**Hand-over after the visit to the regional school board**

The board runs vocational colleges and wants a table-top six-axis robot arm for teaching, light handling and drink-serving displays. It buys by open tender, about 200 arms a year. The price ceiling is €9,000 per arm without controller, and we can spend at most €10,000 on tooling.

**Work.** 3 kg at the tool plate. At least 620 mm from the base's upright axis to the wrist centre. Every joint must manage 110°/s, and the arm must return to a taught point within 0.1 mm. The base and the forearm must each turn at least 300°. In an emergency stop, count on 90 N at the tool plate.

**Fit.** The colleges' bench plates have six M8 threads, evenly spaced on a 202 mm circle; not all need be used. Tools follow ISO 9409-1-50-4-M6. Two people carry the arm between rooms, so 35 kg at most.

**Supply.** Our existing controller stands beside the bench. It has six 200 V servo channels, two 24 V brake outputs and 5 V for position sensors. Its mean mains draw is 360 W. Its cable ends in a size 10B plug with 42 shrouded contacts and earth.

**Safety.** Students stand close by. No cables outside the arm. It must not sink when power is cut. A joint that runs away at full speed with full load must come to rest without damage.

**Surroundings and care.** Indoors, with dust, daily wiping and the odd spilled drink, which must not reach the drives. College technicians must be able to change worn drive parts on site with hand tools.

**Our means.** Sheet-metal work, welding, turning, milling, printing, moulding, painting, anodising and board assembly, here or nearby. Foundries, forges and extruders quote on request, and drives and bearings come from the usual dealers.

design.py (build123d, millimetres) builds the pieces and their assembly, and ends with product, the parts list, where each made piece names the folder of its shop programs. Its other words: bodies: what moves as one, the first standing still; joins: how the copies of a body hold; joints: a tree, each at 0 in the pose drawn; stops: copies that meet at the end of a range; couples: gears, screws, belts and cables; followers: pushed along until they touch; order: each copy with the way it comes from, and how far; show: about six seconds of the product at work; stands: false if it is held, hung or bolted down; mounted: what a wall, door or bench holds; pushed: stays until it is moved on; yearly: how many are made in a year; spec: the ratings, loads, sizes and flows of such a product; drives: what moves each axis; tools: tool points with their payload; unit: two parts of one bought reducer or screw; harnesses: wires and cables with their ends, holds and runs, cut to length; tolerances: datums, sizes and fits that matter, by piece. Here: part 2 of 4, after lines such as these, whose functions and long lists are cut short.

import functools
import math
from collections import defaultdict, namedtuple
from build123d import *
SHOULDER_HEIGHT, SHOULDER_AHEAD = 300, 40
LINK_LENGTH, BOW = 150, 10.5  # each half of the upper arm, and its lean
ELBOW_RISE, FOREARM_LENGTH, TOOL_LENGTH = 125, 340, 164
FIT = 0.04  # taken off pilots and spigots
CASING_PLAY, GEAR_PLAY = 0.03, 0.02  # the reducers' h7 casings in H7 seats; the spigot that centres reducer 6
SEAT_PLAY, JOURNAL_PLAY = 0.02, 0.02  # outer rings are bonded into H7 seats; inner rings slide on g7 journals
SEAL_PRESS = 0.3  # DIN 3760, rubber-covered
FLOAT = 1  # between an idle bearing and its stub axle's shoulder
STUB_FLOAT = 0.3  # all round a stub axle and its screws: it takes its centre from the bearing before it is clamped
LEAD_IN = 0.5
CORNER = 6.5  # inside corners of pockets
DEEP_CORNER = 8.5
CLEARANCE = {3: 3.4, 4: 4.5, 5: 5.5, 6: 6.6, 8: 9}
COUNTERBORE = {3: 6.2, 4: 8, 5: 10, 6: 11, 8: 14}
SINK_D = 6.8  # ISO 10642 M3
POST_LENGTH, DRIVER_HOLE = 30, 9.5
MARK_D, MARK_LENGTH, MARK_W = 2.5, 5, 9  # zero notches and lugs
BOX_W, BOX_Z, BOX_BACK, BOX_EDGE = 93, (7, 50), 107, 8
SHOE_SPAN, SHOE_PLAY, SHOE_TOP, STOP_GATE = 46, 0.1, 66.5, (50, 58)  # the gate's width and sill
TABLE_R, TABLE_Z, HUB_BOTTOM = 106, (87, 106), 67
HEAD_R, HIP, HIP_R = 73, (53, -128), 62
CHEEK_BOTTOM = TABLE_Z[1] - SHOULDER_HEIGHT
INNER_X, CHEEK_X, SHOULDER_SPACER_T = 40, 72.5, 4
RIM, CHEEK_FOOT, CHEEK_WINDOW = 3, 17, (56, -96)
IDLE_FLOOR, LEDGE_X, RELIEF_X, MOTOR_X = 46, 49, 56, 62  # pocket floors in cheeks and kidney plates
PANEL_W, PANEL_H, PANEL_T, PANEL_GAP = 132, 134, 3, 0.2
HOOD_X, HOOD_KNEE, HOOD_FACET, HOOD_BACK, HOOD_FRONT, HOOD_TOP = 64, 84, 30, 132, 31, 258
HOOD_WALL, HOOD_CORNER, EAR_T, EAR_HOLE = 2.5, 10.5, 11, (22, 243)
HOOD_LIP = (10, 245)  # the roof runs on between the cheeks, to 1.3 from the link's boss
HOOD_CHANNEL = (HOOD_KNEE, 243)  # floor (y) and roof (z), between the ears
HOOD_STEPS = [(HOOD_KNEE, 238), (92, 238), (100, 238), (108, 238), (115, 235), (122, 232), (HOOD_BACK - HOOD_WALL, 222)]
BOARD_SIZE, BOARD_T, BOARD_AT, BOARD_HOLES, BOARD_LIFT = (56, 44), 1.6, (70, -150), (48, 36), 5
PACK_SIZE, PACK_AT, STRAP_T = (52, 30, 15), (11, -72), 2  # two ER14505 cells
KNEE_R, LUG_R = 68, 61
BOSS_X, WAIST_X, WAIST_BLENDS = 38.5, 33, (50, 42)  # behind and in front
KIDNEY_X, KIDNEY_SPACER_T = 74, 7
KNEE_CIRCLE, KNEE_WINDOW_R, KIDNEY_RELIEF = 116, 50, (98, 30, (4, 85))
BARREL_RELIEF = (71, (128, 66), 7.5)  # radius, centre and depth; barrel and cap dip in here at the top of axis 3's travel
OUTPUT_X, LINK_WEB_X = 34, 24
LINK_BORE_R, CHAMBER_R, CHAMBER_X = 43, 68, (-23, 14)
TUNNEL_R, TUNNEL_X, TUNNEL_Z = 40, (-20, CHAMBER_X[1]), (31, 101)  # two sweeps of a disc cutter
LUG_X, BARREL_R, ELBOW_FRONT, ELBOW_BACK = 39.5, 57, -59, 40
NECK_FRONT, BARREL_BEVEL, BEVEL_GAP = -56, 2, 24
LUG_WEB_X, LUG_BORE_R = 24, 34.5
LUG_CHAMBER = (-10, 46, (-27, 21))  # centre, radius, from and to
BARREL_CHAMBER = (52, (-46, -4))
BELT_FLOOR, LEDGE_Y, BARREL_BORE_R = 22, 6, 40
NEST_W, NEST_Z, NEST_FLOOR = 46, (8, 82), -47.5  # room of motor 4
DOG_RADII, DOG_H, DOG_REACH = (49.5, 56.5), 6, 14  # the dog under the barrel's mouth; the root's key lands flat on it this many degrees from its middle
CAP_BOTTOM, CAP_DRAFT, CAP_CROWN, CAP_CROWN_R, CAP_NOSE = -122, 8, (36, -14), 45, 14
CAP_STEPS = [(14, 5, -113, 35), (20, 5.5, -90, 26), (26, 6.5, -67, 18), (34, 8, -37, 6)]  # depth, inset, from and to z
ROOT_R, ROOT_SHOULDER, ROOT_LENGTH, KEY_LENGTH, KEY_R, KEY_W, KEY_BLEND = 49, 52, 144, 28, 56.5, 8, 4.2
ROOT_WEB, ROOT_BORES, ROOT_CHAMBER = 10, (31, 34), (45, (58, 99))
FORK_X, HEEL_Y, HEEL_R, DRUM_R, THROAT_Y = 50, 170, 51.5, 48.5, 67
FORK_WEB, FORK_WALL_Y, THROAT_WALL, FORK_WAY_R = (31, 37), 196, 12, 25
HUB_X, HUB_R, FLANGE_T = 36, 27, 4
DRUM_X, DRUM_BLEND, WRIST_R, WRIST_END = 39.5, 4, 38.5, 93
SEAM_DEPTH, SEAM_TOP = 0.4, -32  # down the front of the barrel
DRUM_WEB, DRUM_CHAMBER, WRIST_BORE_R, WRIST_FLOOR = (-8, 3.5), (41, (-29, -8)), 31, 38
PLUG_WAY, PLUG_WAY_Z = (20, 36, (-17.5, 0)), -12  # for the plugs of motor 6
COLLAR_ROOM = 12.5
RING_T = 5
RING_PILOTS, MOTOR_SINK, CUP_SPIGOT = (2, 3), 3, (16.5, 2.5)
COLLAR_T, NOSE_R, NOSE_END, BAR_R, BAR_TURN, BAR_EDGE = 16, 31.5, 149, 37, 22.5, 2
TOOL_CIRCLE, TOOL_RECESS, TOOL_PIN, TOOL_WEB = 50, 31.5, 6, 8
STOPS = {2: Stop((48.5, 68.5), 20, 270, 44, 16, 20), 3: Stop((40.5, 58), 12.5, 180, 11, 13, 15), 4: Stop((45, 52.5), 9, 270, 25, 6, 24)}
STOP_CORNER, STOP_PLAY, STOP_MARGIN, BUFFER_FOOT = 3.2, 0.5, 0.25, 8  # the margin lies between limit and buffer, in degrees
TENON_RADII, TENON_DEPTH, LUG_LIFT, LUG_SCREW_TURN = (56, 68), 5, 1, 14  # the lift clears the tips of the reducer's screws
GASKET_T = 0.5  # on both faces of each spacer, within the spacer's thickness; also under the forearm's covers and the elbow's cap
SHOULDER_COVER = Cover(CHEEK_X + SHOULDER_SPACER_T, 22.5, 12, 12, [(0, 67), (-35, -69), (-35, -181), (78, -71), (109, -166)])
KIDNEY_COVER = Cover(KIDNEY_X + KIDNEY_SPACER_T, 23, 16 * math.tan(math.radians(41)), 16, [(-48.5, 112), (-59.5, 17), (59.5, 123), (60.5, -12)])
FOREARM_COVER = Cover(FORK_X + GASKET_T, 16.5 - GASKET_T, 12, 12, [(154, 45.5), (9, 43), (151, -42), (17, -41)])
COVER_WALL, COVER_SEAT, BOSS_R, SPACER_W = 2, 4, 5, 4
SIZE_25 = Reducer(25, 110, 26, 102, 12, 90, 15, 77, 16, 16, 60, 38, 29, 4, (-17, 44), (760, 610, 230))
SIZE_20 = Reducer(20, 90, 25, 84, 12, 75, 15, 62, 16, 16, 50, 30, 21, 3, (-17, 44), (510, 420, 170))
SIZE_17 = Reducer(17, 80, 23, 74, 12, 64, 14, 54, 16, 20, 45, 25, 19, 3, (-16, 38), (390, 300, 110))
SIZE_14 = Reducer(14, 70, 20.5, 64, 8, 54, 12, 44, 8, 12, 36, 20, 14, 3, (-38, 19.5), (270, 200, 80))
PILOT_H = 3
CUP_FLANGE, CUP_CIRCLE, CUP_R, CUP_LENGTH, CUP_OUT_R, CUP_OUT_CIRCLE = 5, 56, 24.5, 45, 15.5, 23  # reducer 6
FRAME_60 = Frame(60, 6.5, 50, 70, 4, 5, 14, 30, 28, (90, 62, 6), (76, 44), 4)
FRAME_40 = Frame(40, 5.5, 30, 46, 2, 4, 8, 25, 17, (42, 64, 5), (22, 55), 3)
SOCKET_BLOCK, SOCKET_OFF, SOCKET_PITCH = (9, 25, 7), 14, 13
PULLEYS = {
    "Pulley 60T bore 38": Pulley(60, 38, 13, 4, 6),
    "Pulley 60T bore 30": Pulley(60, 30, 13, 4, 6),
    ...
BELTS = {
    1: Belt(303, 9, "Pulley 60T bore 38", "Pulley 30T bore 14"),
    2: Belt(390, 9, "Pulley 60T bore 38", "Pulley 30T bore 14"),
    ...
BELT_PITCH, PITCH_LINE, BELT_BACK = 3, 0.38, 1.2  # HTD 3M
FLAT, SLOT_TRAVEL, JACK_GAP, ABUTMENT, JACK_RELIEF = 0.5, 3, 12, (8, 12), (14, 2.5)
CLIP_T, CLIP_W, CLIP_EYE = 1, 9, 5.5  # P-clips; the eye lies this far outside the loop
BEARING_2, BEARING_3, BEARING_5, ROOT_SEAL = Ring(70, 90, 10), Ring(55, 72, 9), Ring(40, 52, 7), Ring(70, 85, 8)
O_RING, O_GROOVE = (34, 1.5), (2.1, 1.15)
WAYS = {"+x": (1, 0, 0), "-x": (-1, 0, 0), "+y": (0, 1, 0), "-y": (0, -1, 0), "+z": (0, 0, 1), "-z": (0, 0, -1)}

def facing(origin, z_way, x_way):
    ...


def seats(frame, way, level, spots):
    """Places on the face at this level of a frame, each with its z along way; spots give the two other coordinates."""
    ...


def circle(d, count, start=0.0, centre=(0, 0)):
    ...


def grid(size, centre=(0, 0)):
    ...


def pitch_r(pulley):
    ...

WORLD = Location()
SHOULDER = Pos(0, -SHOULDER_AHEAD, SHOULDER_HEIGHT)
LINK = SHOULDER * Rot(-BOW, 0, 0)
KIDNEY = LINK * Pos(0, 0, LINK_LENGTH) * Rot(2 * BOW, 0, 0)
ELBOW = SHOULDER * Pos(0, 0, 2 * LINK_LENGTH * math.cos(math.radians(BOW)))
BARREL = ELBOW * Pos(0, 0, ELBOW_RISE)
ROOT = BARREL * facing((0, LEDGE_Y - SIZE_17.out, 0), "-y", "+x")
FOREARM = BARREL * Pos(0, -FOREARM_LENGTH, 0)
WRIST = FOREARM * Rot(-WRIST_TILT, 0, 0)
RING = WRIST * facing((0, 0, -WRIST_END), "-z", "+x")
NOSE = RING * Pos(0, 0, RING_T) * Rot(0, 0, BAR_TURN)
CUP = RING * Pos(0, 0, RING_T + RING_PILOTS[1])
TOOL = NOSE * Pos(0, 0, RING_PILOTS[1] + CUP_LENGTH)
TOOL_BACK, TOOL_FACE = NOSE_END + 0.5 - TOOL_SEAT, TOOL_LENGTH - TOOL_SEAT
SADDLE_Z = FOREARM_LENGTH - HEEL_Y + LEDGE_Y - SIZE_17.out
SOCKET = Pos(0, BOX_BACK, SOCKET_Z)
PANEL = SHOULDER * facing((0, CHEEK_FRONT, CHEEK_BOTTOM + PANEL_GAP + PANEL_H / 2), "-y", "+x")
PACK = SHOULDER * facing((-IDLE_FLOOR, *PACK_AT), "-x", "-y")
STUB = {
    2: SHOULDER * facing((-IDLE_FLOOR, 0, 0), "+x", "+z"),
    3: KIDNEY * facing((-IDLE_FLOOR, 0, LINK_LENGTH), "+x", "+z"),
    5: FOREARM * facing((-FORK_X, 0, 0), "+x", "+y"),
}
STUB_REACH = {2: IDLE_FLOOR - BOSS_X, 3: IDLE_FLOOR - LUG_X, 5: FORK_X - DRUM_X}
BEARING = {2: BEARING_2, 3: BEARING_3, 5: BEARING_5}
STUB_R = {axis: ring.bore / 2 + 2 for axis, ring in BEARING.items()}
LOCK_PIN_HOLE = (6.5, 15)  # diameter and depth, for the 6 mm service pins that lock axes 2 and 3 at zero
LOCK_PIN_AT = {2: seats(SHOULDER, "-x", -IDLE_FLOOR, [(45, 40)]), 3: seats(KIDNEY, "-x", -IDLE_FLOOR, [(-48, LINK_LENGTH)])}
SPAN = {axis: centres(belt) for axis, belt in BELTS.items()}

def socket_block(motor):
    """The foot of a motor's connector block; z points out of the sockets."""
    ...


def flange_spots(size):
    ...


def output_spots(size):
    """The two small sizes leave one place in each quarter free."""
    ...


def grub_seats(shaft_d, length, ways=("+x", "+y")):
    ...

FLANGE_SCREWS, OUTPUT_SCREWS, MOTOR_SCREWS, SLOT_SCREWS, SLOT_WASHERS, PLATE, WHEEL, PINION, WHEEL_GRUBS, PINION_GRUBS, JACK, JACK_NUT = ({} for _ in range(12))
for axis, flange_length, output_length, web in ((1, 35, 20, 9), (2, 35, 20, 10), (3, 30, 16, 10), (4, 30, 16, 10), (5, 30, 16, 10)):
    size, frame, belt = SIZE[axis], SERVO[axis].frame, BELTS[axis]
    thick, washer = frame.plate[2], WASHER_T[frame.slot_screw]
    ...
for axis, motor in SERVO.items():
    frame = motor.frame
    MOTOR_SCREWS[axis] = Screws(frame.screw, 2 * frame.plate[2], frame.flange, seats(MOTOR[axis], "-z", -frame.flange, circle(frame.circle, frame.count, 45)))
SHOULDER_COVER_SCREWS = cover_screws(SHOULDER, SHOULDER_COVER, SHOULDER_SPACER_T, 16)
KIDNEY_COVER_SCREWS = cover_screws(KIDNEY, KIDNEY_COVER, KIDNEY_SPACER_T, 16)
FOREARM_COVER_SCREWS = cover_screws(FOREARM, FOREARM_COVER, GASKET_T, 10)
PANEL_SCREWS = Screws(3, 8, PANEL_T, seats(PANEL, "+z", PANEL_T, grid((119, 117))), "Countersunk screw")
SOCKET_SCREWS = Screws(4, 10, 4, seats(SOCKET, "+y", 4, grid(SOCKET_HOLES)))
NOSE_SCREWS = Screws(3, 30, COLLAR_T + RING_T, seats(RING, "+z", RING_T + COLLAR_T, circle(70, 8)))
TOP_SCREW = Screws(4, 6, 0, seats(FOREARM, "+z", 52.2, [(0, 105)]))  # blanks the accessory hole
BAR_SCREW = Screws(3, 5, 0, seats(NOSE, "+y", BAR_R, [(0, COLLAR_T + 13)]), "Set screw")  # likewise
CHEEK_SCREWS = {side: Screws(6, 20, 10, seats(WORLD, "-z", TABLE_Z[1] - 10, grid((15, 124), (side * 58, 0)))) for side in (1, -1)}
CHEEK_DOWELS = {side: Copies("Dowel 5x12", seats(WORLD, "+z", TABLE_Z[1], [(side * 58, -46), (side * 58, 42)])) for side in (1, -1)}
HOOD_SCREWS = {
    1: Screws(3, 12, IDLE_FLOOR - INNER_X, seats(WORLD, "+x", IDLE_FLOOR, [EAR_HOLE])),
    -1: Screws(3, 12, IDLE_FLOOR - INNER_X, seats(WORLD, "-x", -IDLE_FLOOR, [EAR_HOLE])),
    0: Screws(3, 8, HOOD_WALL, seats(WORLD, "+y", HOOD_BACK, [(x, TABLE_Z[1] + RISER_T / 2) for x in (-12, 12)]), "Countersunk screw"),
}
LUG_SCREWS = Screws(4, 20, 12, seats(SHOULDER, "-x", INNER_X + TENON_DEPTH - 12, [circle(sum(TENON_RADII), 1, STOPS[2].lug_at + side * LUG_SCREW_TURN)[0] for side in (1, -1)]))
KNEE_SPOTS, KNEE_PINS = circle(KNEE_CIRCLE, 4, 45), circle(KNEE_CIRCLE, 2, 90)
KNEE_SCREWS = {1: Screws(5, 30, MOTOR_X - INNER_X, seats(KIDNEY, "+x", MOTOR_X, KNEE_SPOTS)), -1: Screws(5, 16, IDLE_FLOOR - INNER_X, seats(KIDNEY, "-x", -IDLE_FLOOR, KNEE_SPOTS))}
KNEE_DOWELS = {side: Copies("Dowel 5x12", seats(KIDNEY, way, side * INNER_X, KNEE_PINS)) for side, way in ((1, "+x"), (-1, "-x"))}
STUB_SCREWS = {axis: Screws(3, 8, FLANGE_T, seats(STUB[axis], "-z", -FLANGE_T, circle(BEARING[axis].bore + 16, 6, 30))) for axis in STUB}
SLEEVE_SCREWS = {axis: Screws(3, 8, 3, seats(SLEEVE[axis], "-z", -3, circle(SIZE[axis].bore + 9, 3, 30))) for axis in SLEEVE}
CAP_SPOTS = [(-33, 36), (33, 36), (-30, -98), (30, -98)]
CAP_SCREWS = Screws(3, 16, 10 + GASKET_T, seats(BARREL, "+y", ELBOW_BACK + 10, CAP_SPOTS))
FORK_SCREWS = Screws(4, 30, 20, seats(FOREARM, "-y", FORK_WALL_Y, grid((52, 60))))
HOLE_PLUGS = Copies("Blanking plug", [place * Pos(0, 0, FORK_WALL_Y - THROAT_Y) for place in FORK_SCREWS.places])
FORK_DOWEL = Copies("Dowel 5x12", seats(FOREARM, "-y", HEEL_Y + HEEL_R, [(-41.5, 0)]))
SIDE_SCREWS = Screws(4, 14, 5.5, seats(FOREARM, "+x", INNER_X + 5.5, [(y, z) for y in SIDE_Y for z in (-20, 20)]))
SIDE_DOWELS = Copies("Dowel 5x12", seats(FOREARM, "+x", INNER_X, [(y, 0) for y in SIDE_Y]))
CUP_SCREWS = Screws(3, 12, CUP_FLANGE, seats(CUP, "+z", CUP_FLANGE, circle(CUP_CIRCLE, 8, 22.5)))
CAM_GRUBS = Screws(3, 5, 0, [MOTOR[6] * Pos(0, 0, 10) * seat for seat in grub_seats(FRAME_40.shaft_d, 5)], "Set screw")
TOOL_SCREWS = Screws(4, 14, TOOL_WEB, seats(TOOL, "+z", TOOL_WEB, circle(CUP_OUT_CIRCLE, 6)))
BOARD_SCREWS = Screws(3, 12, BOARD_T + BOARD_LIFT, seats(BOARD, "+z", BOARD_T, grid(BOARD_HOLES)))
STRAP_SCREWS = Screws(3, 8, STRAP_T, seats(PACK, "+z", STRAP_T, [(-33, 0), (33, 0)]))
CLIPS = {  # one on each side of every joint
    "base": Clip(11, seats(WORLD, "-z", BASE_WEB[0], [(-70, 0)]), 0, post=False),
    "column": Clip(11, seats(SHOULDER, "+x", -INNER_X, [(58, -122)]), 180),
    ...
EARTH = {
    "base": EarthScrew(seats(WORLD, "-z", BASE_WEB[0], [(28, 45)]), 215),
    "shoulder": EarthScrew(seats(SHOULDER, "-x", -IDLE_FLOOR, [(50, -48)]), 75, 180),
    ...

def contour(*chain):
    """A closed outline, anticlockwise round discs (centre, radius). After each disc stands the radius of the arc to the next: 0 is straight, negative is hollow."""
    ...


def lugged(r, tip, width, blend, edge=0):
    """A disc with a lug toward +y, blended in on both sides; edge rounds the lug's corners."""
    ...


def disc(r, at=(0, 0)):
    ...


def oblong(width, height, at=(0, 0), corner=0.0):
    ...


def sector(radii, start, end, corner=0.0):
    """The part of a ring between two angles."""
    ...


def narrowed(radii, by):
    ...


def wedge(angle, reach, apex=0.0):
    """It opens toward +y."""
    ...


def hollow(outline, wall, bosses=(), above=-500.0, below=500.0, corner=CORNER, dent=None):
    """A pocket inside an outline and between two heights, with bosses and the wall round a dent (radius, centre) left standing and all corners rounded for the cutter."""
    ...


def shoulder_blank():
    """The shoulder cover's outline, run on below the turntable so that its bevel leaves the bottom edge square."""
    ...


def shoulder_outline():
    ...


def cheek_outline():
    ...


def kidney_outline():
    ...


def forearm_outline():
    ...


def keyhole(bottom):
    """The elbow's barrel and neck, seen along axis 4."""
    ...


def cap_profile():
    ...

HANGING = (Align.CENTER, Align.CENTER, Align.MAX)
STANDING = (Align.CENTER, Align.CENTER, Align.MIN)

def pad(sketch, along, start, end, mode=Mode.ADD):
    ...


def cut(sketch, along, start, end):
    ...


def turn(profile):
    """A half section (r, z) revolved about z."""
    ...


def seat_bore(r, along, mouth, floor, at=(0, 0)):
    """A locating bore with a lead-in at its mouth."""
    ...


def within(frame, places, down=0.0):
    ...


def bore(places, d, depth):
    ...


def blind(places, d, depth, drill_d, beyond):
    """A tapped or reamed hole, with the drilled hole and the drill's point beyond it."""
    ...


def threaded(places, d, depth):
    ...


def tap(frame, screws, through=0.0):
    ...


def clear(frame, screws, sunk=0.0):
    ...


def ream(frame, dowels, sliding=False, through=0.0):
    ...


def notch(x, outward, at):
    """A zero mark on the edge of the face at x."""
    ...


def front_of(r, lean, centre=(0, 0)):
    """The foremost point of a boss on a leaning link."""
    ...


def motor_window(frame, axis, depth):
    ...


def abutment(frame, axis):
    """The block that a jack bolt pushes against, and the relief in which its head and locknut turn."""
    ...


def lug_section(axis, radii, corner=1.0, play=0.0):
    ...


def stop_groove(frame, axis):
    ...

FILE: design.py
def cheek_body(side, floor):
    """What both shoulder cheeks have in common."""
    pad(cheek_outline(), "x", side * INNER_X, side * CHEEK_X)
    cut(hollow(shoulder_blank() & cheek_outline(), RIM, SHOULDER_COVER.screws, CHEEK_BOTTOM + CHEEK_FOOT), "x", side * floor, side * CHEEK_X)
    notch(side * INNER_X, -side, front_of(HEAD_R, 0))
    for screws in (SHOULDER_COVER_SCREWS[side < 0], CHEEK_SCREWS[side], PANEL_SCREWS):
        tap(SHOULDER, screws)
    ream(SHOULDER, CHEEK_DOWELS[side], sliding=True)
    clear(SHOULDER, HOOD_SCREWS[side], sunk=floor - IDLE_FLOOR)


def make_drive_cheek():
    with BuildPart() as cheek:
        cheek_body(1, MOTOR_X)
        cut(hollow(shoulder_blank(), RIM, (), CHEEK_BOTTOM + CHEEK_FOOT, -HEAD_R - 2), "x", INNER_X, RELIEF_X)
        seat_bore(SIZE_25.d / 2, "x", MOTOR_X, LEDGE_X)
        cut(disc(SIZE_25.out_d / 2 + 1), "x", INNER_X, LEDGE_X)
        motor_window(SHOULDER, 2, MOTOR_X - RELIEF_X)
        abutment(SHOULDER, 2)
        cut(lug_section(2, TENON_RADII, STOP_CORNER, -SHOE_PLAY / 2), "x", INNER_X, INNER_X + TENON_DEPTH)
        tap(SHOULDER, LUG_SCREWS)
        bore(within(SHOULDER, CLIPS["column"].post.places, -INNER_X - MOTOR_X), DRIVER_HOLE, MOTOR_X - RELIEF_X)  # for the driver
        tap(SHOULDER, FLANGE_SCREWS[2], through=LEDGE_X - INNER_X)
        tap(SHOULDER, SLOT_SCREWS[2], through=MOTOR_X - RELIEF_X)
    return cheek.part


def make_stop_lug():
    with BuildPart() as lug:
        pad(lug_section(2, narrowed(STOPS[2].radii, STOP_PLAY)), "x", BOSS_X - STOPS[2].depth + STOP_PLAY, INNER_X - LUG_LIFT)
        pad(lug_section(2, TENON_RADII, STOP_CORNER), "x", INNER_X - LUG_LIFT, INNER_X + TENON_DEPTH)
        clear(SHOULDER, LUG_SCREWS, sunk=STOPS[2].depth)
    return lug.part


def make_idle_cheek():
    with BuildPart() as cheek:
        cheek_body(-1, IDLE_FLOOR)
        seat_bore(STUB_R[2] + STUB_FLOAT, "x", -IDLE_FLOOR, -INNER_X)
        cut(oblong(FRAME_60.side + 4, FRAME_60.side + 4 + SLOT_TRAVEL, (0, -SPAN[2]), CORNER), "x", -IDLE_FLOOR, -INNER_X)
        seat_bore(18, "x", -IDLE_FLOOR, -INNER_X, CHEEK_WINDOW)
        bore(within(SHOULDER, LOCK_PIN_AT[2]), *LOCK_PIN_HOLE)
        for screws in (STUB_SCREWS[2], BOARD_SCREWS, STRAP_SCREWS, CLIPS["column"].post, CLIPS["cheek"].post, EARTH["shoulder"]):
            tap(SHOULDER, screws, through=IDLE_FLOOR - INNER_X)
    return cheek.part


def make_front_panel():
    with BuildPart() as panel:
        pad(oblong(PANEL_W, PANEL_H, corner=1), "z", 0, PANEL_T)
        with Locations(*within(PANEL, PANEL_SCREWS.places)):
            CounterSinkHole(CLEARANCE[3] / 2, SINK_D / 2, counter_sink_angle=90)
    return panel.part


def hood_half_width(y):
    return HOOD_X - (y - HOOD_KNEE) * math.tan(math.radians(HOOD_FACET))


def make_hood():
    side = [(HOOD_X, 0), (HOOD_X, HOOD_KNEE), (hood_half_width(HOOD_BACK), HOOD_BACK)]
    bottom, between = TABLE_Z[1], 2 * (INNER_X - EAR_T)
    profile = contour(((HOOD_LIP[0], bottom), 0), 0, ((HOOD_BACK, bottom), 0), 0, ((HOOD_BACK - 22, 218), 22), 400, ((HOOD_FRONT, HOOD_TOP), 0), 0, (HOOD_LIP, 0), 0)
    with BuildPart() as hood:
        with BuildSketch():
            Polygon(*side, *[(-x, y) for x, y in side[::-1]], align=None)
        extrude(amount=SHOULDER_HEIGHT)
        pad(profile, "x", -TABLE_R, TABLE_R, Mode.INTERSECT)
        with BuildSketch(mode=Mode.PRIVATE) as cheek:
            offset(cheek_outline(), 0.4)
        for way in (1, -1):
            cut(Pos(-SHOULDER_AHEAD, SHOULDER_HEIGHT) * cheek.sketch, "x", way * INNER_X, way * TABLE_R)
        floor, roof = HOOD_CHANNEL
        cut(oblong(between, roof, (0, roof / 2), HOOD_CORNER), "y", 0, floor)
        for floor, roof in HOOD_STEPS:
            cut(oblong(2 * (hood_half_width(floor) - HOOD_WALL), roof, (0, roof / 2), HOOD_CORNER), "y", 0, floor)
        for way in (1, -1):
            tap(WORLD, HOOD_SCREWS[way])
        with Locations(*HOOD_SCREWS[0].places):
            CounterSinkHole(CLEARANCE[3] / 2, SINK_D / 2, HOOD_WALL, 90)
    return hood.part


# ================================================================ covers and spacers
def side_cover(blank, cover, bottom=-500.0):
    """A bevelled cover for the +x side, hollowed in three steps."""
    top = cover.x + cover.depth
    with BuildPart() as shell:
        pad(blank, "x", cover.x, top)
        crown = shell.faces().sort_by(Axis.X)[-1]
        chamfer(crown.edges(), cover.bevel_w, cover.bevel_h, reference=crown)
        split(bisect_by=Plane.XY.offset(bottom))
        for share in (0, 0.5):
            cut(hollow(blank, COVER_WALL + 0.5 + share * cover.bevel_w, cover.screws, bottom + COVER_WALL), "x", cover.x, top - (1 - share) * cover.bevel_h)
        cut(hollow(blank, math.ceil(cover.bevel_w) + 0.5, (), bottom + COVER_WALL), "x", cover.x, top - COVER_WALL)
        bore(seats(WORLD, "+x", top, cover.screws), COUNTERBORE[3], cover.depth - COVER_SEAT)
        bore(seats(WORLD, "+x", top, cover.screws), CLEARANCE[3], cover.depth)
    return shell.part


def opposite(piece):
    with BuildPart() as other:
        mirror(piece, Plane.YZ)
    return other.part


@functools.cache
def make_shoulder_belt_cover():
    return side_cover(shoulder_blank(), SHOULDER_COVER, CHEEK_BOTTOM + 0.3)


@functools.cache
def make_kidney_belt_cover():
    return side_cover(kidney_outline(), KIDNEY_COVER)


@functools.cache
def make_forearm_belt_cover():
    return side_cover(forearm_outline(), FOREARM_COVER)


def make_shoulder_cable_cover():
    return opposite(make_shoulder_belt_cover())


def make_kidney_cable_cover():
    return opposite(make_kidney_belt_cover())


def make_forearm_cable_cover():
    return opposite(make_forearm_belt_cover())


def spacer(outline, opening, cover, thick):
    with BuildPart() as ring:
        pad(outline, "x", 0, thick)
        cut(opening, "x", 0, thick)
        bore(seats(WORLD, "+x", thick, cover.screws), CLEARANCE[3], thick)
    return ring.part


def shoulder_frame(thick):
    opening = hollow(shoulder_blank(), SPACER_W, SHOULDER_COVER.screws, CHEEK_BOTTOM + SPACER_W)
    return spacer(shoulder_outline(), opening, SHOULDER_COVER, thick)


def make_shoulder_spacer():
    return shoulder_frame(SHOULDER_SPACER_T - 2 * GASKET_T)


def make_shoulder_gasket():
    return shoulder_frame(GASKET_T)


def kidney_frame(thick):
    return spacer(kidney_outline(), hollow(kidney_outline(), SPACER_W, KIDNEY_COVER.screws), KIDNEY_COVER, thick)


def make_kidney_spacer():
    return kidney_frame(KIDNEY_SPACER_T - 2 * GASKET_T)


def make_kidney_gasket():
    return kidney_frame(GASKET_T)


def make_forearm_gasket():
    return spacer(forearm_outline(), hollow(forearm_outline(), COVER_WALL + 0.5, FOREARM_COVER.screws), FOREARM_COVER, GASKET_T)


# ================================================================ upper arm
def make_central_link():
    knee = (0, LINK_LENGTH)
    with BuildPart() as link:
        pad(contour(((0, 0), HEAD_R - FIT), -WAIST_BLENDS[0], (knee, KNEE_R - FIT), -WAIST_BLENDS[1]), "x", -WAIST_X, WAIST_X)
        pad(disc(HEAD_R), "x", -BOSS_X, BOSS_X)
        pad(disc(KNEE_R, knee), "x", -INNER_X, INNER_X)
        cut(Pos(*knee) * Rot(0, 0, 2 * BOW) * hollow(disc(KNEE_R), 5, KNEE_SPOTS + KNEE_PINS), "x", -INNER_X, INNER_X)
        cut(disc(SIZE_25.out_d / 2 + 1), "x", OUTPUT_X, BOSS_X)
        seat_bore(SIZE_25.pilot_d / 2, "x", OUTPUT_X, OUTPUT_X - PILOT_H - 1)
        seat_bore((BEARING_2.d + SEAT_PLAY) / 2, "x", -BOSS_X, BEARING_2.width - BOSS_X)
        cut(disc(LINK_BORE_R), "x", -BOSS_X, LINK_WEB_X)
        cut(disc(CHAMBER_R), "x", *CHAMBER_X)
        for z in TUNNEL_Z:
            cut(disc(TUNNEL_R, (0, z)), "x", *TUNNEL_X)
        clear(LINK, OUTPUT_SCREWS[2])
        bore(within(LINK, LOCK_PIN_AT[2]), *LOCK_PIN_HOLE)
        stop_groove(LINK, 2)
        tap(LINK, CLIPS["link"].post, through=OUTPUT_X - LINK_WEB_X)
        for side in (1, -1):
            tap(LINK, KNEE_SCREWS[side])
            ream(LINK, KNEE_DOWELS[side])
            notch(side * BOSS_X, side, front_of(HEAD_R, -BOW))
            notch(side * INNER_X, side, front_of(KNEE_R, -BOW, knee))
    return link.part


def kidney_body(side, floor):
    """What both kidney plates have in common."""
    pad(kidney_outline(), "x", side * INNER_X, side * KIDNEY_X)
    dent = BARREL_RELIEF if floor < INNER_X + BARREL_RELIEF[2] + RIM else None
    cut(hollow(kidney_outline(), RIM, KIDNEY_COVER.screws, dent=dent), "x", side * floor, side * KIDNEY_X)
    cut(disc(*BARREL_RELIEF[:2]), "x", side * INNER_X, side * (INNER_X + BARREL_RELIEF[2]))
    notch(side * INNER_X, -side, front_of(KNEE_R, BOW))
    notch(side * INNER_X, -side, front_of(LUG_R, BOW, (0, LINK_LENGTH)))
    tap(KIDNEY, KIDNEY_COVER_SCREWS[side < 0])
    clear(KIDNEY, KNEE_SCREWS[side])


def make_drive_kidney_plate():
    elbow = (0, LINK_LENGTH)
    with BuildPart() as plate:
        kidney_body(1, MOTOR_X)
        cut(disc(KNEE_WINDOW_R), "x", INNER_X, RELIEF_X)
        cut(oblong(*KIDNEY_RELIEF, CORNER), "x", IDLE_FLOOR, MOTOR_X)
        seat_bore(SIZE_20.d / 2, "x", MOTOR_X, LEDGE_X, elbow)
        cut(disc(SIZE_20.out_d / 2 + 1, elbow), "x", INNER_X, LEDGE_X)
        motor_window(KIDNEY, 3, MOTOR_X - RELIEF_X)
        abutment(KIDNEY, 3)
        pad(Pos(*elbow) * lug_section(3, narrowed(STOPS[3].radii, STOP_PLAY)), "x", LUG_X - STOPS[3].depth + STOP_PLAY, INNER_X)
        tap(KIDNEY, FLANGE_SCREWS[3], through=LEDGE_X - INNER_X)
        tap(KIDNEY, SLOT_SCREWS[3], through=MOTOR_X - RELIEF_X)
        ream(KIDNEY, KNEE_DOWELS[1], sliding=True)
    return plate.part


def make_idle_kidney_plate():
    web = IDLE_FLOOR - INNER_X
    with BuildPart() as plate:
        kidney_body(-1, IDLE_FLOOR)
        seat_bore(KNEE_WINDOW_R, "x", -IDLE_FLOOR, -INNER_X)
        seat_bore(STUB_R[3] + STUB_FLOAT, "x", -IDLE_FLOOR, -INNER_X, (0, LINK_LENGTH))
        bore(within(KIDNEY, LOCK_PIN_AT[3]), *LOCK_PIN_HOLE)
        for screws in (STUB_SCREWS[3], CLIPS["knee"].post, CLIPS["kidney"].post, EARTH["upper arm"]):
            tap(KIDNEY, screws, through=web)
        ream(KIDNEY, KNEE_DOWELS[-1], sliding=True, through=web)
    return plate.part


def stub_profile(axis):
    r, shoulder = BEARING[axis].bore / 2, STUB_REACH[axis] - FLOAT
    end, neck, journal, inside = STUB_REACH[axis] + BEARING[axis].width, STUB_R[axis], r - JOURNAL_PLAY / 2, r - 4
    return [
        (inside + 2, -FLANGE_T), (r + 12.5, -FLANGE_T), (r + 12.5, 0), (neck, 0), (neck, shoulder - LEAD_IN), (neck - LEAD_IN, shoulder),
        (journal, shoulder), (journal, end - LEAD_IN), (journal - LEAD_IN, end), (inside + 2, end), (inside, end - 2), (inside, 2 - FLANGE_T),
    ]  # fmt: skip


def stub_axle(axis):
    with BuildPart() as stub:
        turn(stub_profile(axis))
        bore(within(STUB[axis], STUB_SCREWS[axis].places), STUB_SCREWS[axis].d + 2 * STUB_FLOAT, FLANGE_T)
    return stub.part


def make_shoulder_stub_axle():
    return stub_axle(2)


def make_elbow_stub_axle():
    return stub_axle(3)


def make_wrist_stub_axle():
    return stub_axle(5)


# ================================================================ elbow
def barrel_bevel():
    """The chamfer round the barrel's mouth, which runs out on both sides of the stop dog."""
    depth, start = BARREL_BEVEL + LEAD_IN, BEVEL_GAP / 2 - 90
    r = BARREL_R + LEAD_IN
    with BuildPart(mode=Mode.PRIVATE) as bevel:
        with BuildSketch(Plane.XZ.rotated((0, 0, start))):
            Polygon((r, -depth), (r + depth, 0), (r - depth, 0), align=None)
        revolve(axis=Axis.Z, revolution_arc=360 - BEVEL_GAP)
        with PolarLocations(r, 2, start, -BEVEL_GAP, endpoint=True):
            Cone(0, depth - FIT / 2, depth - FIT / 2, align=HANGING)
    return bevel.part

def make_elbow_housing():
    axis_4 = (0, ELBOW_RISE)
    with BuildPart() as housing:
        with BuildSketch(mode=Mode.PRIVATE) as side:
            Circle(LUG_R)
            with Locations((NECK_FRONT, 0)):
                Rectangle(200, 200, align=(Align.MIN, Align.MIN))
            fillet([v for v in side.vertices() if abs(v.X - NECK_FRONT) < 0.01 and 0 < v.Y < LUG_R], 10.5)
        pad(side.sketch, "x", -LUG_R, LUG_R)
        pad(Pos(*axis_4) * keyhole(-220), "y", -2 * LUG_R, ELBOW_BACK - GASKET_T, Mode.INTERSECT)
        pad(disc(BARREL_R, axis_4), "y", ELBOW_FRONT, NECK_FRONT)
        add(seats(WORLD, "-y", ELBOW_FRONT, [axis_4])[0] * barrel_bevel(), mode=Mode.SUBTRACT)
        # axis 3
        cut(disc(SIZE_20.out_d / 2 + 0.5), "x", OUTPUT_X, LUG_X)
        seat_bore(SIZE_20.pilot_d / 2, "x", OUTPUT_X, OUTPUT_X - PILOT_H - 1)
        seat_bore((BEARING_3.d + SEAT_PLAY) / 2, "x", -LUG_X, BEARING_3.width - LUG_X)
        cut(disc(LUG_BORE_R), "x", -LUG_X, LUG_WEB_X)
        cut(disc(LUG_CHAMBER[1], (LUG_CHAMBER[0], 0)), "x", *LUG_CHAMBER[2])
        clear(ELBOW, OUTPUT_SCREWS[3])
        bore(within(ELBOW, LOCK_PIN_AT[3]), *LOCK_PIN_HOLE)
        stop_groove(ELBOW, 3)
        tap(ELBOW, CLIPS["lug"].post, through=OUTPUT_X - LUG_WEB_X)
        # axis 4
        cut(Pos(*axis_4) * hollow(keyhole(-220), 4.5, CAP_SPOTS[:2], -90), "y", BELT_FLOOR, ELBOW_BACK)
        cut(oblong(NEST_W, NEST_Z[1] - NEST_Z[0], (0, sum(NEST_Z) / 2), DEEP_CORNER), "y", NEST_FLOOR, ELBOW_BACK)
        seat_bore(SIZE_17.d / 2, "y", BELT_FLOOR, LEDGE_Y, axis_4)
        cut(disc(SIZE_17.out_d / 2 + 1, axis_4), "y", ELBOW_FRONT, LEDGE_Y)
        seat_bore(ROOT_SEAL.d / 2, "y", ELBOW_FRONT, ELBOW_FRONT + ROOT_SEAL.width, axis_4)
        cut(disc(BARREL_BORE_R, axis_4), "y", ELBOW_FRONT, BARREL_CHAMBER[1][1])
        cut(disc(BARREL_CHAMBER[0], axis_4), "y", *BARREL_CHAMBER[1])
        stop_groove(ELBOW, 4)
        tap(ELBOW, FLANGE_SCREWS[4], through=LEDGE_Y - BARREL_CHAMBER[1][1])
        for screws in (SLOT_SCREWS[4], CAP_SCREWS, CLIPS["elbow"].post, EARTH["elbow"]):
            tap(ELBOW, screws)
        # accessory holes and zero marks
        threaded(seats(WORLD, "-y", NECK_FRONT, [(-25, 66), (25, 66), (0, 42)]), 5, 5)
        for way in (1, -1):
            notch(way * LUG_X, way, front_of(LUG_R, 0))
        bore(seats(WORLD, "-y", ELBOW_FRONT, [(0, ELBOW_RISE + BARREL_R)]), MARK_D, MARK_LENGTH)  # in line with the root's key
    return housing.part


def make_stop_dog():
    """Its shoe slides in the barrel's groove, where the root's shoulder keeps it; its nose stands in the way of the root's key."""
    flanks = Rot(0, 0, 180) * wedge(2 * DOG_REACH, BARREL_R, KEY_W / 2 / math.sin(math.radians(DOG_REACH)))
    with BuildPart() as dog:
        pad(lug_section(4, narrowed(STOPS[4].radii, SHOE_PLAY / 2)), "z", -STOPS[4].depth, STOP_PLAY)
        with BuildSketch(Plane.XY.offset(STOP_PLAY)) as nose:
            add(sector(DOG_RADII, 180, 360) & flanks)
            fillet(nose.vertices().sort_by_distance((0, 0, 0))[:2], KEY_BLEND - STOP_PLAY)
        extrude(amount=DOG_H - STOP_PLAY)
    return dog.part


def make_elbow_gasket():
    """It has the outline and the opening of the cap's rim."""
    outline, (_, inset, low, high) = keyhole(CAP_BOTTOM), CAP_STEPS[0]
    with BuildPart() as gasket:
        pad(outline, "y", ELBOW_BACK - GASKET_T, ELBOW_BACK)
        cut(hollow(outline, inset, CAP_SPOTS, low, high), "y", ELBOW_BACK - GASKET_T, ELBOW_BACK)
        clear(BARREL, CAP_SCREWS)
    return gasket.part


def make_elbow_cap():
    outline = keyhole(CAP_BOTTOM)
    with BuildPart() as cap:
        with BuildSketch(Plane((0, ELBOW_BACK, 0), x_dir=(-1, 0, 0), z_dir=(0, 1, 0))):
            add(outline)
        extrude(amount=60, taper=CAP_DRAFT)
        pad(cap_profile(), "x", -LUG_R, LUG_R, Mode.INTERSECT)
        for depth, inset, low, high in CAP_STEPS:
            cut(hollow(outline, inset, CAP_SPOTS, low, high), "y", ELBOW_BACK, ELBOW_BACK + depth)
        clear(BARREL, CAP_SCREWS, sunk=25)
    return cap.part


# ================================================================ forearm
def root_profile(collar=ROOT_R):
    """The root as turned; with a larger collar, the band from which its stop key is milled."""
    pilot, journal, sleeve_r = SIZE_17.pilot_d / 2, ROOT_SEAL.bore / 2, SIZE_17.bore / 2 - 0.5
    band = [(collar, ROOT_SHOULDER + KEY_LENGTH), (ROOT_R, ROOT_SHOULDER + KEY_LENGTH)] if collar > ROOT_R else []
    return [
        (pilot + LEAD_IN, 0), (journal - 1, 0), (journal, 2), (journal, ROOT_SHOULDER), (collar, ROOT_SHOULDER), *band, (ROOT_R, ROOT_LENGTH),
        (ROOT_BORES[1], ROOT_LENGTH), (ROOT_BORES[1], ROOT_SHOULDER + 6), (ROOT_BORES[0], ROOT_SHOULDER + 3), (ROOT_BORES[0], ROOT_WEB),
        (sleeve_r, ROOT_WEB), (sleeve_r, PILOT_H + 0.5), (pilot, PILOT_H + 0.5), (pilot, LEAD_IN),
    ]  # fmt: skip


def make_forearm_root():
    with BuildPart() as root:
        pad(lugged(ROOT_R - FIT, KEY_R - 0.3, KEY_W, KEY_BLEND), "z", ROOT_SHOULDER, ROOT_SHOULDER + KEY_LENGTH)
        cut(disc(ROOT_R - 5), "z", ROOT_SHOULDER, ROOT_LENGTH)
        turn(root_profile())
        cut(disc(ROOT_CHAMBER[0]), "z", *ROOT_CHAMBER[1])
        cut(disc(HEEL_R, (0, SADDLE_Z)), "x", -FORK_X, FORK_X)
        clear(ROOT, OUTPUT_SCREWS[4])
        tap(ROOT, SLEEVE_SCREWS[4], through=ROOT_WEB)
        bore(within(ROOT, FORK_SCREWS.places), COUNTERBORE[3], FORK_SCREWS.grip)
        tap(ROOT, FORK_SCREWS)
        ream(ROOT, FORK_DOWEL)
    return root.part


def wrist_mark():
    return Rot(0, 0, 90) * lugged(DRUM_R - FIT, DRUM_R + 2, 12, 2.2)


@functools.cache
def fork_room():
    front = THROAT_Y + THROAT_WALL
    with BuildSketch() as room:
        offset(forearm_outline(), -RIM - DEEP_CORNER)
        with Locations(((front + FORK_WALL_Y) / 2, 0)):
            Rectangle(FORK_WALL_Y - front - 2 * DEEP_CORNER, 2 * HEEL_R, mode=Mode.INTERSECT)
        with Locations(*FOREARM_COVER.screws):
            Circle(BOSS_R + DEEP_CORNER, mode=Mode.SUBTRACT)
        offset(amount=DEEP_CORNER)
    return room.sketch


def make_forearm_fork():
    """The forearm's body with its idle cheek."""
    web = FORK_WEB[1] - FORK_WEB[0]
    with BuildPart() as fork:
        pad(forearm_outline(), "x", -FORK_X, INNER_X)
        cut(oblong(2 * THROAT_Y, 2 * LUG_R), "x", -INNER_X, INNER_X)
        cut(fork_room(), "x", -FORK_X, FORK_WEB[0])
        cut(fork_room(), "x", FORK_WEB[1], INNER_X)
        motor_window(FOREARM, 5, web)
        seat_bore(STUB_R[5] + STUB_FLOAT, "x", -FORK_X, -INNER_X)
        cut(disc(FORK_WAY_R), "y", FORK_WALL_Y, HEEL_Y + HEEL_R)
        clear(FOREARM, FORK_SCREWS)
        bore(within(FOREARM, HOLE_PLUGS.places), DRIVER_HOLE, THROAT_WALL + 4)  # for the driver
        bore(within(FOREARM, TOP_SCREW.places, -2), COUNTERBORE[4], 2)
        ream(FOREARM, FORK_DOWEL, sliding=True)
        ream(FOREARM, SIDE_DOWELS)
        for screws, wall in ((STUB_SCREWS[5], FORK_X - INNER_X), (SLOT_SCREWS[5], web), (CLIPS["fork"].post, web), (TOP_SCREW, web)):
            tap(FOREARM, screws, through=wall)
        for screws in (FOREARM_COVER_SCREWS[1], CLIPS["throat"].screw, EARTH["forearm"], SIDE_SCREWS):
            tap(FOREARM, screws)
    return fork.part


def make_forearm_cheek():
    """The cheek that carries reducer 5."""
    with BuildPart() as cheek:
        pad(forearm_outline(), "x", INNER_X, FORK_X)
        pad(wrist_mark(), "x", INNER_X, FORK_X)
        pad(disc(HUB_R), "x", HUB_X, INNER_X)
        cut(fork_room(), "x", INNER_X, FORK_X)
        seat_bore(SIZE_14.pilot_d / 2, "x", HUB_X, HUB_X + PILOT_H + 0.5)
        cut(disc(SIZE_14.shaft_d / 2 + 1), "x", HUB_X, FORK_X)
        clear(FOREARM, OUTPUT_SCREWS[5], sunk=5)
        clear(FOREARM, SIDE_SCREWS, sunk=5)
        ream(FOREARM, SIDE_DOWELS, sliding=True, through=FORK_X - INNER_X)
        tap(FOREARM, FOREARM_COVER_SCREWS[0], through=FORK_X - INNER_X)
    return cheek.part


# ================================================================ wrist
def wrist_skin():
    """Drum and barrel with the blend that a ball cutter leaves between them."""
    with BuildPart(mode=Mode.PRIVATE) as skin:
        pad(Rot(0, 0, 90) * disc(DRUM_R), "x", -LUG_R, LUG_R)
        pad(Rot(0, 0, 90) * disc(WRIST_R), "z", -WRIST_END, 0)
        fillet([edge for edge in skin.edges() if edge.geom_type not in (GeomType.LINE, GeomType.CIRCLE)], DRUM_BLEND)
        pad(oblong(300, 300), "x", -DRUM_X, DRUM_X, Mode.INTERSECT)
    return skin.part


def make_wrist_body():
    with BuildPart() as body:
        add(wrist_skin())
        pad(wrist_mark(), "x", DRUM_X - MARK_W, DRUM_X)
        cut(disc(SIZE_14.d / 2 + 1), "x", HUB_X - SIZE_14.out, DRUM_X)
        seat_bore(SIZE_14.d / 2, "x", HUB_X - SIZE_14.out, DRUM_WEB[1])
        seat_bore((BEARING_5.d + SEAT_PLAY) / 2, "x", -DRUM_X, BEARING_5.width - DRUM_X)
        cut(disc(BEARING_5.d / 2 - 1.5), "x", -DRUM_X, DRUM_WEB[0])
        cut(disc(DRUM_CHAMBER[0]), "x", *DRUM_CHAMBER[1])
        seat_bore(WRIST_BORE_R, "z", -WRIST_END, -WRIST_FLOOR)
        cut(oblong(*PLUG_WAY, DEEP_CORNER), "z", -WRIST_FLOOR, PLUG_WAY_Z)
        with BuildSketch(Plane.XY.offset(SEAM_TOP)):
            with Locations((0, -WRIST_R)):
                RegularPolygon(SEAM_DEPTH, 4)
        extrude(amount=-WRIST_END, mode=Mode.SUBTRACT)
        for screws in (FLANGE_SCREWS[5], CLIPS["drum"].screw, EARTH["wrist"]):
            tap(WRIST, screws, through=DRUM_WEB[1] - DRUM_WEB[0])
        tap(WRIST, NOSE_SCREWS)
    return body.part


RING_PILOT_R, RING_TOP = WRIST_BORE_R - FIT / 2, RING_T + RING_PILOTS[1]
SPIGOT_TOP = RING_TOP + CUP_SPIGOT[1]
RING_PROFILE = [
    (FRAME_40.pilot_d / 2, -RING_PILOTS[0]), (RING_PILOT_R - LEAD_IN, -RING_PILOTS[0]), (RING_PILOT_R, LEAD_IN - RING_PILOTS[0]), (RING_PILOT_R, 0), (WRIST_R, 0),
    (WRIST_R, RING_T), (RING_PILOT_R, RING_T), (RING_PILOT_R, RING_TOP - LEAD_IN), (RING_PILOT_R - LEAD_IN, RING_TOP), (CUP_SPIGOT[0], RING_TOP),
    (CUP_SPIGOT[0], SPIGOT_TOP - 0.3), (CUP_SPIGOT[0] - 0.3, SPIGOT_TOP), (FRAME_40.pilot_d / 2, SPIGOT_TOP),
]  # fmt: skip


def make_wrist_ring():
    with BuildPart() as ring:
        turn(RING_PROFILE)
        cut(oblong(FRAME_40.side + 1, FRAME_40.side + 1, corner=3.2), "z", -RING_PILOTS[0], MOTOR_SINK)
        with BuildSketch(Plane.XY.offset(RING_TOP), Plane.XY.offset(MOTOR_SINK + O_GROOVE[1])):  # under reducer and motor
            Circle(O_RING[0] / 2 - 0.3 + O_GROOVE[0])
            Circle(O_RING[0] / 2 - 0.3, mode=Mode.SUBTRACT)
        extrude(amount=-O_GROOVE[1], mode=Mode.SUBTRACT)
        clear(RING, NOSE_SCREWS)
        tap(RING, MOTOR_SCREWS[6], through=RING_TOP - MOTOR_SINK)
        tap(RING, CUP_SCREWS, through=RING_TOP + RING_PILOTS[0])
    return ring.part


def make_output_housing():
    length = NOSE_END - WRIST_END - RING_T
    with BuildPart() as housing:
        pad(disc(WRIST_R), "z", 0, COLLAR_T)
        pad(lugged(NOSE_R, BAR_R, 8, 4.2, BAR_EDGE), "z", COLLAR_T, length)
        seat_bore(WRIST_BORE_R, "z", 0, COLLAR_ROOM)
        cut(disc(CUP_R + 3), "z", COLLAR_ROOM, length)
        clear(NOSE, NOSE_SCREWS)
        tap(NOSE, BAR_SCREW)
    return housing.part


def make_tool_flange():
    with BuildPart() as flange:
        pad(disc(NOSE_R), "z", TOOL_BACK, TOOL_FACE)
        pad(lugged(NOSE_R - FIT, BAR_R, 9, 3.2, BAR_EDGE), "z", TOOL_BACK, TOOL_BACK + MARK_W)
        pad(disc(CUP_OUT_R + 3), "z", -2, TOOL_BACK)
        seat_bore(CUP_OUT_R, "z", -2, 0)
        seat_bore(TOOL_RECESS / 2, "z", TOOL_FACE, TOOL_WEB)
        clear(TOOL, TOOL_SCREWS)
        threaded(seats(WORLD, "+z", TOOL_FACE, circle(TOOL_CIRCLE, 4, 45)), 6, 10)
        blind(seats(WORLD, "+z", TOOL_FACE, circle(TOOL_CIRCLE, 1, 90)), TOOL_PIN, 7, TOOL_PIN - 0.2, 1.5)
    return flange.part


# ================================================================ electrics
def make_encoder_board():
    with BuildPart() as board:
        pad(oblong(*BOARD_SIZE), "z", 0, BOARD_T)
        bore(seats(WORLD, "+z", BOARD_T, grid(BOARD_HOLES)), 3.2, BOARD_T)
    return board.part


def make_battery_strap():
    length, width, height = PACK_SIZE
    with BuildPart() as strap:
        Box(length + 2 * STRAP_T, 10, height + STRAP_T, align=STANDING)
        Box(20, width + 2 * STRAP_T, height + STRAP_T, align=STANDING)
        Box(length + 22, 10, STRAP_T, align=STANDING)
        Box(length + 0.4, width + 0.4, height, align=STANDING, mode=Mode.SUBTRACT)
        clear(PACK, STRAP_SCREWS)
    return strap.part


# ================================================================ bought units
def flats(shaft_d, start, end):
    """Two flats at right angles for set screws."""
    with Locations(*[facing(Vector(WAYS[way]) * (shaft_d / 2 - FLAT) + Vector(0, 0, (start + end) / 2), way, "+z") for way in ("+x", "+y")]):
        Box(abs(end - start), shaft_d, 2, align=STANDING, mode=Mode.SUBTRACT)


def reducer_radii(size):
    """Flexspline and raceway."""
    return 1.25 * size.size, size.out_d / 2 - 1


def make_reducer_casing(size):
    """Hat flexspline, outer race of the crossed-roller bearing and input cover."""
    flex, race = reducer_radii(size)
    r, shaft, cover, mouth = (size.d - CASING_PLAY) / 2, size.shaft_d / 2 + 0.03, size.flange - 5, 6 - size.out
    with BuildPart() as casing:
        turn([(race, 0), (r, 0), (r, size.flange), (shaft, size.flange), (shaft, cover), (flex - 0.6, cover), (flex - 0.6, mouth), (flex, mouth), (flex, cover), (race, cover), (race, 9), (race + 2, 7), (race, 5)])
        bore(seats(WORLD, "+z", size.flange, flange_spots(size)), size.screw + 0.5, size.flange)
    return casing.part


def make_reducer_output(size):
    """Circular spline, inner race and output cover."""
    flex, race = reducer_radii(size)
    r, pilot, shaft, face, race = size.out_d / 2, (size.pilot_d - FIT) / 2, size.shaft_d / 2 + 0.03, -size.out, race - 0.03
    with BuildPart() as output:
        turn([(shaft, face - PILOT_H), (pilot, face - PILOT_H), (pilot, face), (r, face), (r, -0.5), (race, -0.5), (race, 5), (race + 2, 7), (race, 9), (race, 14), (flex + 0.1, 14), (flex + 0.1, face + 5), (shaft, face + 5)])
        bore(seats(WORLD, "-z", face, output_spots(size)), size.screw, size.out - 2)
    return output.part


def make_reducer_input(size):
    """Hollow shaft with the wave generator."""
    cam, (low, high), r = reducer_radii(size)[0] - 0.7, size.shaft, size.shaft_d / 2
    end = max(size.shaft, key=abs)
    with BuildPart() as shaft:
        turn([(size.bore / 2, low), (r, low), (r, 6 - size.out), (cam, 6 - size.out), (cam, 13 - size.out), (r, 13 - size.out), (r, high), (size.bore / 2, high)])
        flats(size.shaft_d, end, end - math.copysign(9.5, end))
    return shaft.part


CUP_FLEX, CUP_RACE, CUP_FLOOR = 15.6, 19, 28


def make_cup_casing():
    flange_r, end, recess, depth = WRIST_BORE_R - 0.15, CUP_LENGTH - 3, CUP_SPIGOT[0] + GEAR_PLAY / 2, CUP_SPIGOT[1] + 0.5
    with BuildPart() as casing:
        turn([(16, depth), (recess, depth), (recess, 0), (flange_r, 0), (flange_r, CUP_FLANGE), (CUP_R, CUP_FLANGE), (CUP_R, end), (CUP_RACE, end), (CUP_RACE, 37), (CUP_RACE + 2, 35), (CUP_RACE, 33), (CUP_RACE, 18), (CUP_FLEX + 0.7, 18), (CUP_FLEX + 0.7, 8), (16, 8)])
        clear(CUP, CUP_SCREWS)
    return casing.part


def make_cup_output():
    race, r, end = CUP_RACE - 0.03, CUP_OUT_R - FIT / 2, CUP_LENGTH - 3
    with BuildPart() as output:
        turn([(0, CUP_FLOOR), (CUP_FLEX, CUP_FLOOR), (CUP_FLEX, 9), (CUP_FLEX + 0.6, 9), (CUP_FLEX + 0.6, CUP_FLOOR), (race, CUP_FLOOR), (race, 33), (race + 2, 35), (race, 37), (race, end), (r, end), (r, CUP_LENGTH), (0, CUP_LENGTH)])
        tap(CUP, TOOL_SCREWS, through=9)
    return output.part


def make_cup_input():
    r, cam = FRAME_40.shaft_d / 2, CUP_FLEX - 0.03
    with BuildPart() as generator:
        turn([(r, 1), (9, 1), (9, 10), (cam, 10), (cam, 17), (r, 17)])
        bore(within(CUP, CAM_GRUBS.places, -1), 3, 6.5)
    return generator.part


def rotor_profile(motor, gap):
    """Shaft, magnets, brake disc and encoder disc; with a gap, their room in the case."""
    frame, r, magnets = motor.frame, motor.frame.shaft_d / 2 + gap / 10, -motor.frame.flange - 5
    drums = [(frame.rotor_d / 2, magnets, magnets - motor.stack), *[(19, 32 - motor.length, 29 - motor.length)] * motor.brake, (frame.side / 4, 12 - motor.length, 10 - motor.length)]
    steps = [point for radius, front, back in drums for point in ((r, front + gap), (radius + gap, front + gap), (radius + gap, back - gap), (r, back - gap))]
    return [(0, frame.shaft), (r, frame.shaft), *steps[:-1], (0, steps[-1][1])]


def make_motor_case(motor):
    frame, plug_w = motor.frame, 10.1 if motor.brake else 7.1
    with BuildPart() as case:
        with BuildSketch() as end:
            Rectangle(frame.side, frame.side)
            chamfer(end.vertices(), 3)
        extrude(amount=-motor.length)
        Cylinder((frame.pilot_d - FIT) / 2, 2.5, align=STANDING)
        bore(seats(WORLD, "+z", -frame.flange, circle(frame.circle, 4, 45)), COUNTERBORE[frame.screw] + 1, motor.length)
        bore(seats(WORLD, "+z", 0, circle(frame.circle, frame.count, 45)), CLEARANCE[frame.screw], frame.flange)
        with BuildSketch(Plane.XZ):
            Polygon(*rotor_profile(motor, 0.4), align=None)
        revolve(axis=Axis.Z, mode=Mode.SUBTRACT)
        with Locations(socket_block(motor)):
            Box(SOCKET_BLOCK[0] + 2 * motor.front_sockets, *SOCKET_BLOCK[1:], align=STANDING)
            with Locations((0, SOCKET_PITCH / 2, SOCKET_BLOCK[2])):
                Box(7.1, plug_w, 6.2, align=HANGING, mode=Mode.SUBTRACT)  # Micro-Fit 3.0
            with Locations((0, -SOCKET_PITCH / 2, SOCKET_BLOCK[2])):
                Box(4.4, 10.3, 3.2, align=HANGING, mode=Mode.SUBTRACT)  # JST GH 7
    return case.part


def make_motor_rotor(motor):
    with BuildPart() as rotor:
        turn(rotor_profile(motor, 0))
        flats(motor.frame.shaft_d, 7, motor.frame.shaft)
    return rotor.part


def make_pulley(name):
    pulley, r = PULLEYS[name], pitch_r(name) - PITCH_LINE
    with BuildPart() as wheel:
        with BuildSketch():
            Circle(r)
            with PolarLocations(r - 0.3, pulley.teeth):
                Circle(0.9, mode=Mode.SUBTRACT)
        extrude(amount=pulley.width / 2, both=True)
        on_motor = any(name == belt.driver for belt in BELTS.values())
        for side in (-1,) if on_motor else (1, -1):  # the belt slides on over the motor pulley's open end
            pad(disc(r + 2), "z", side * (pulley.width / 2 - 1.5), side * pulley.width / 2)
        Cylinder(pulley.bore / 2, pulley.width, mode=Mode.SUBTRACT)
        bore(grub_seats(pulley.bore, r), pulley.screw, r + 0.5)
    return wheel.part


def make_belt(axis):
    belt = BELTS[axis]
    with BuildPart() as loop:
        for back, mode in ((BELT_BACK, Mode.ADD), (0, Mode.SUBTRACT)):
            large, small = (pitch_r(pulley) - PITCH_LINE + back for pulley in (belt.driven, belt.driver))
            pad(contour(((0, 0), large), 0, ((SPAN[axis], 0), small), 0), "z", -belt.width / 2, belt.width / 2, mode)
    return loop.part


def make_race(ring, outer):
    """One ring of a sealed ball bearing."""
    r, track, mid = (ring.d if outer else ring.bore) / 2, (ring.d + ring.bore) / 4 + 0.02 * outer, ring.width / 2
    with BuildPart() as race:
        turn([(r, 0), (track, 0), (track, mid - 1), (track + 1, mid), (track, mid + 1), (track, ring.width), (r, ring.width)])
    return race.part


def make_root_seal():
    lip, r, width = ROOT_SEAL.bore / 2, (ROOT_SEAL.d + SEAL_PRESS) / 2, ROOT_SEAL.width
    with BuildPart() as seal:  # DIN 3760
        turn([(lip + 1, 0), (r, 0), (r, width), (r - 2, width), (r - 2, 2), (lip + 3, 2), (lip + 3, width - 1), (lip, width - 1), (lip, width - 3)])
    return seal.part


def make_o_ring():
    with BuildPart() as ring:
        Torus(sum(O_RING) / 2, O_RING[1] / 2)
    return ring.part


def make_battery():
    with BuildPart() as pack:
        pad(oblong(*PACK_SIZE[1:], (0, PACK_SIZE[2] / 2), 7), "x", -PACK_SIZE[0] / 2, PACK_SIZE[0] / 2)
    return pack.part


def make_blanking_plug():
    r, stem, rib = DRIVER_HOLE / 2, DRIVER_HOLE / 2 - 0.3, DRIVER_HOLE / 2 + 0.25
    ribs = [point for z in (-7, -5, -3) for point in ((stem, z), (rib, z + 1.5), (stem, z + 1.5))]
    with BuildPart() as plug:
        turn([(0, -1), (r - 1.5, -1), (r - 1.5, -7), *ribs, (stem, 0), (r + 1.25, 0), (r + 0.75, 1), (0, 1)])
    return plug.part


def make_cable_clip(d):
    r, foot = d / 2 + CLIP_T, 2 * CLIP_T
    with BuildPart() as clip:
        pad(disc(r, (0, r)), "y", -CLIP_W / 2, CLIP_W / 2)
        Box(r + CLIP_EYE + 4, CLIP_W, foot, align=(Align.MIN, Align.CENTER, Align.MIN))
        cut(disc(d / 2, (0, r)), "y", -CLIP_W / 2, CLIP_W / 2)
        bore([Pos(r + CLIP_EYE, 0, foot)], CLEARANCE[4], foot)
    return clip.part


# ================================================================ the base's socket: heavy-duty connector, size 10B
# The arm is the load, so it carries the pin insert; the controller's cable ends in the shrouded sockets.
SHELL_SIZE, SHELL_DEPTH, INSERT_SIZE, LEVER_PIVOT = (70, 34), 25, (62, 26), (18, 0)
INSERT_EARS, INSERT_BACK, LEVER_X, GRIP_RIVETS = (66, 16), 6, (35.3, 36.8), [(13, 27), (17.5, 29.5)]
PIN_D, PIN_LENGTH, SHROUD_WALL = 1.6, 7, 1.5
CONTACTS = [(6 * (column - 3), 3.4 * (row - 2.5)) for column in range(7) for row in range(6)]


def make_socket_housing():
    with BuildPart() as housing:
        pad(oblong(BOX_W, BOX_Z[1] - BOX_Z[0] - 0.4, corner=5), "y", 0, SOCKET_SCREWS.grip)
        pad(oblong(*SHELL_SIZE, corner=4), "y", 0, SHELL_DEPTH)
        for side in (1, -1):
            pad(disc(3, LEVER_PIVOT), "x", 0, side * LEVER_X[1])
            pad(disc(4.5, LEVER_PIVOT), "x", side * LEVER_X[1], side * (LEVER_X[1] + 1))
        cut(oblong(*INSERT_SIZE, corner=2), "y", 0, SHELL_DEPTH)
        cut(oblong(*INSERT_EARS), "y", 16, 19)
        clear(SOCKET, SOCKET_SCREWS)
    return housing.part


def make_socket_insert():
    with BuildPart() as insert:
        pad(oblong(*INSERT_SIZE, corner=2), "y", INSERT_BACK, SHELL_DEPTH + 3)
        pad(oblong(*INSERT_EARS), "y", 16, 19)
        floor = SHELL_DEPTH + 2 - PIN_LENGTH
        cut(oblong(*(side - 2 * SHROUD_WALL for side in INSERT_SIZE), corner=1), "y", floor, SHELL_DEPTH + 3)
        with Locations(*seats(WORLD, "+y", floor, CONTACTS)):
            Cylinder(PIN_D / 2, PIN_LENGTH, align=STANDING)
    return insert.part


def make_socket_lever():
    with BuildPart() as lever:
        with BuildSketch(Plane.YZ.offset(LEVER_X[0])) as cheek:
            Polygon((9, -9), (24, -9), (24, 9), (33, 12), (35, 6), (44, 7), (41, 19), (20, 34), (9, 30), align=None)
            fillet(cheek.vertices(), 2.5)
            with Locations(LEVER_PIVOT):
                Circle(3, mode=Mode.SUBTRACT)
            with Locations((21, 11), *GRIP_RIVETS):
                Circle(1.5, mode=Mode.SUBTRACT)
        extrude(amount=LEVER_X[1] - LEVER_X[0])
    return lever.part


def make_socket_grip():
    with BuildPart() as grip:
        with BuildSketch(Plane.YZ) as section:
            Polygon((12, 24), (20, 29), (11, 41), (2, 40), (2, 35), align=None)
            fillet(section.vertices(), 1.5)
        extrude(amount=LEVER_X[0], both=True)
        for rivet in GRIP_RIVETS:
            pad(disc(1.5, rivet), "x", -LEVER_X[1] - 0.5, LEVER_X[1] + 0.5)
    return grip.part


# ================================================================ standard parts
HEAD_D, KEY_AF = {3: 5.5, 4: 7, 5: 8.5, 6: 10}, {3: 2.5, 4: 3, 5: 4, 6: 5}
STANDARDS = {"Cap screw": "ISO4762", "Earth screw": "ISO4762", "Button screw": "ISO7380", "Countersunk screw": "ISO10642", "Set screw": "ISO4026", "Jack bolt": "ISO4017"}


def hexagon(across_flats):
    with BuildSketch() as sketch:
        RegularPolygon(across_flats / 2, 6, major_radius=False)
    return sketch.sketch
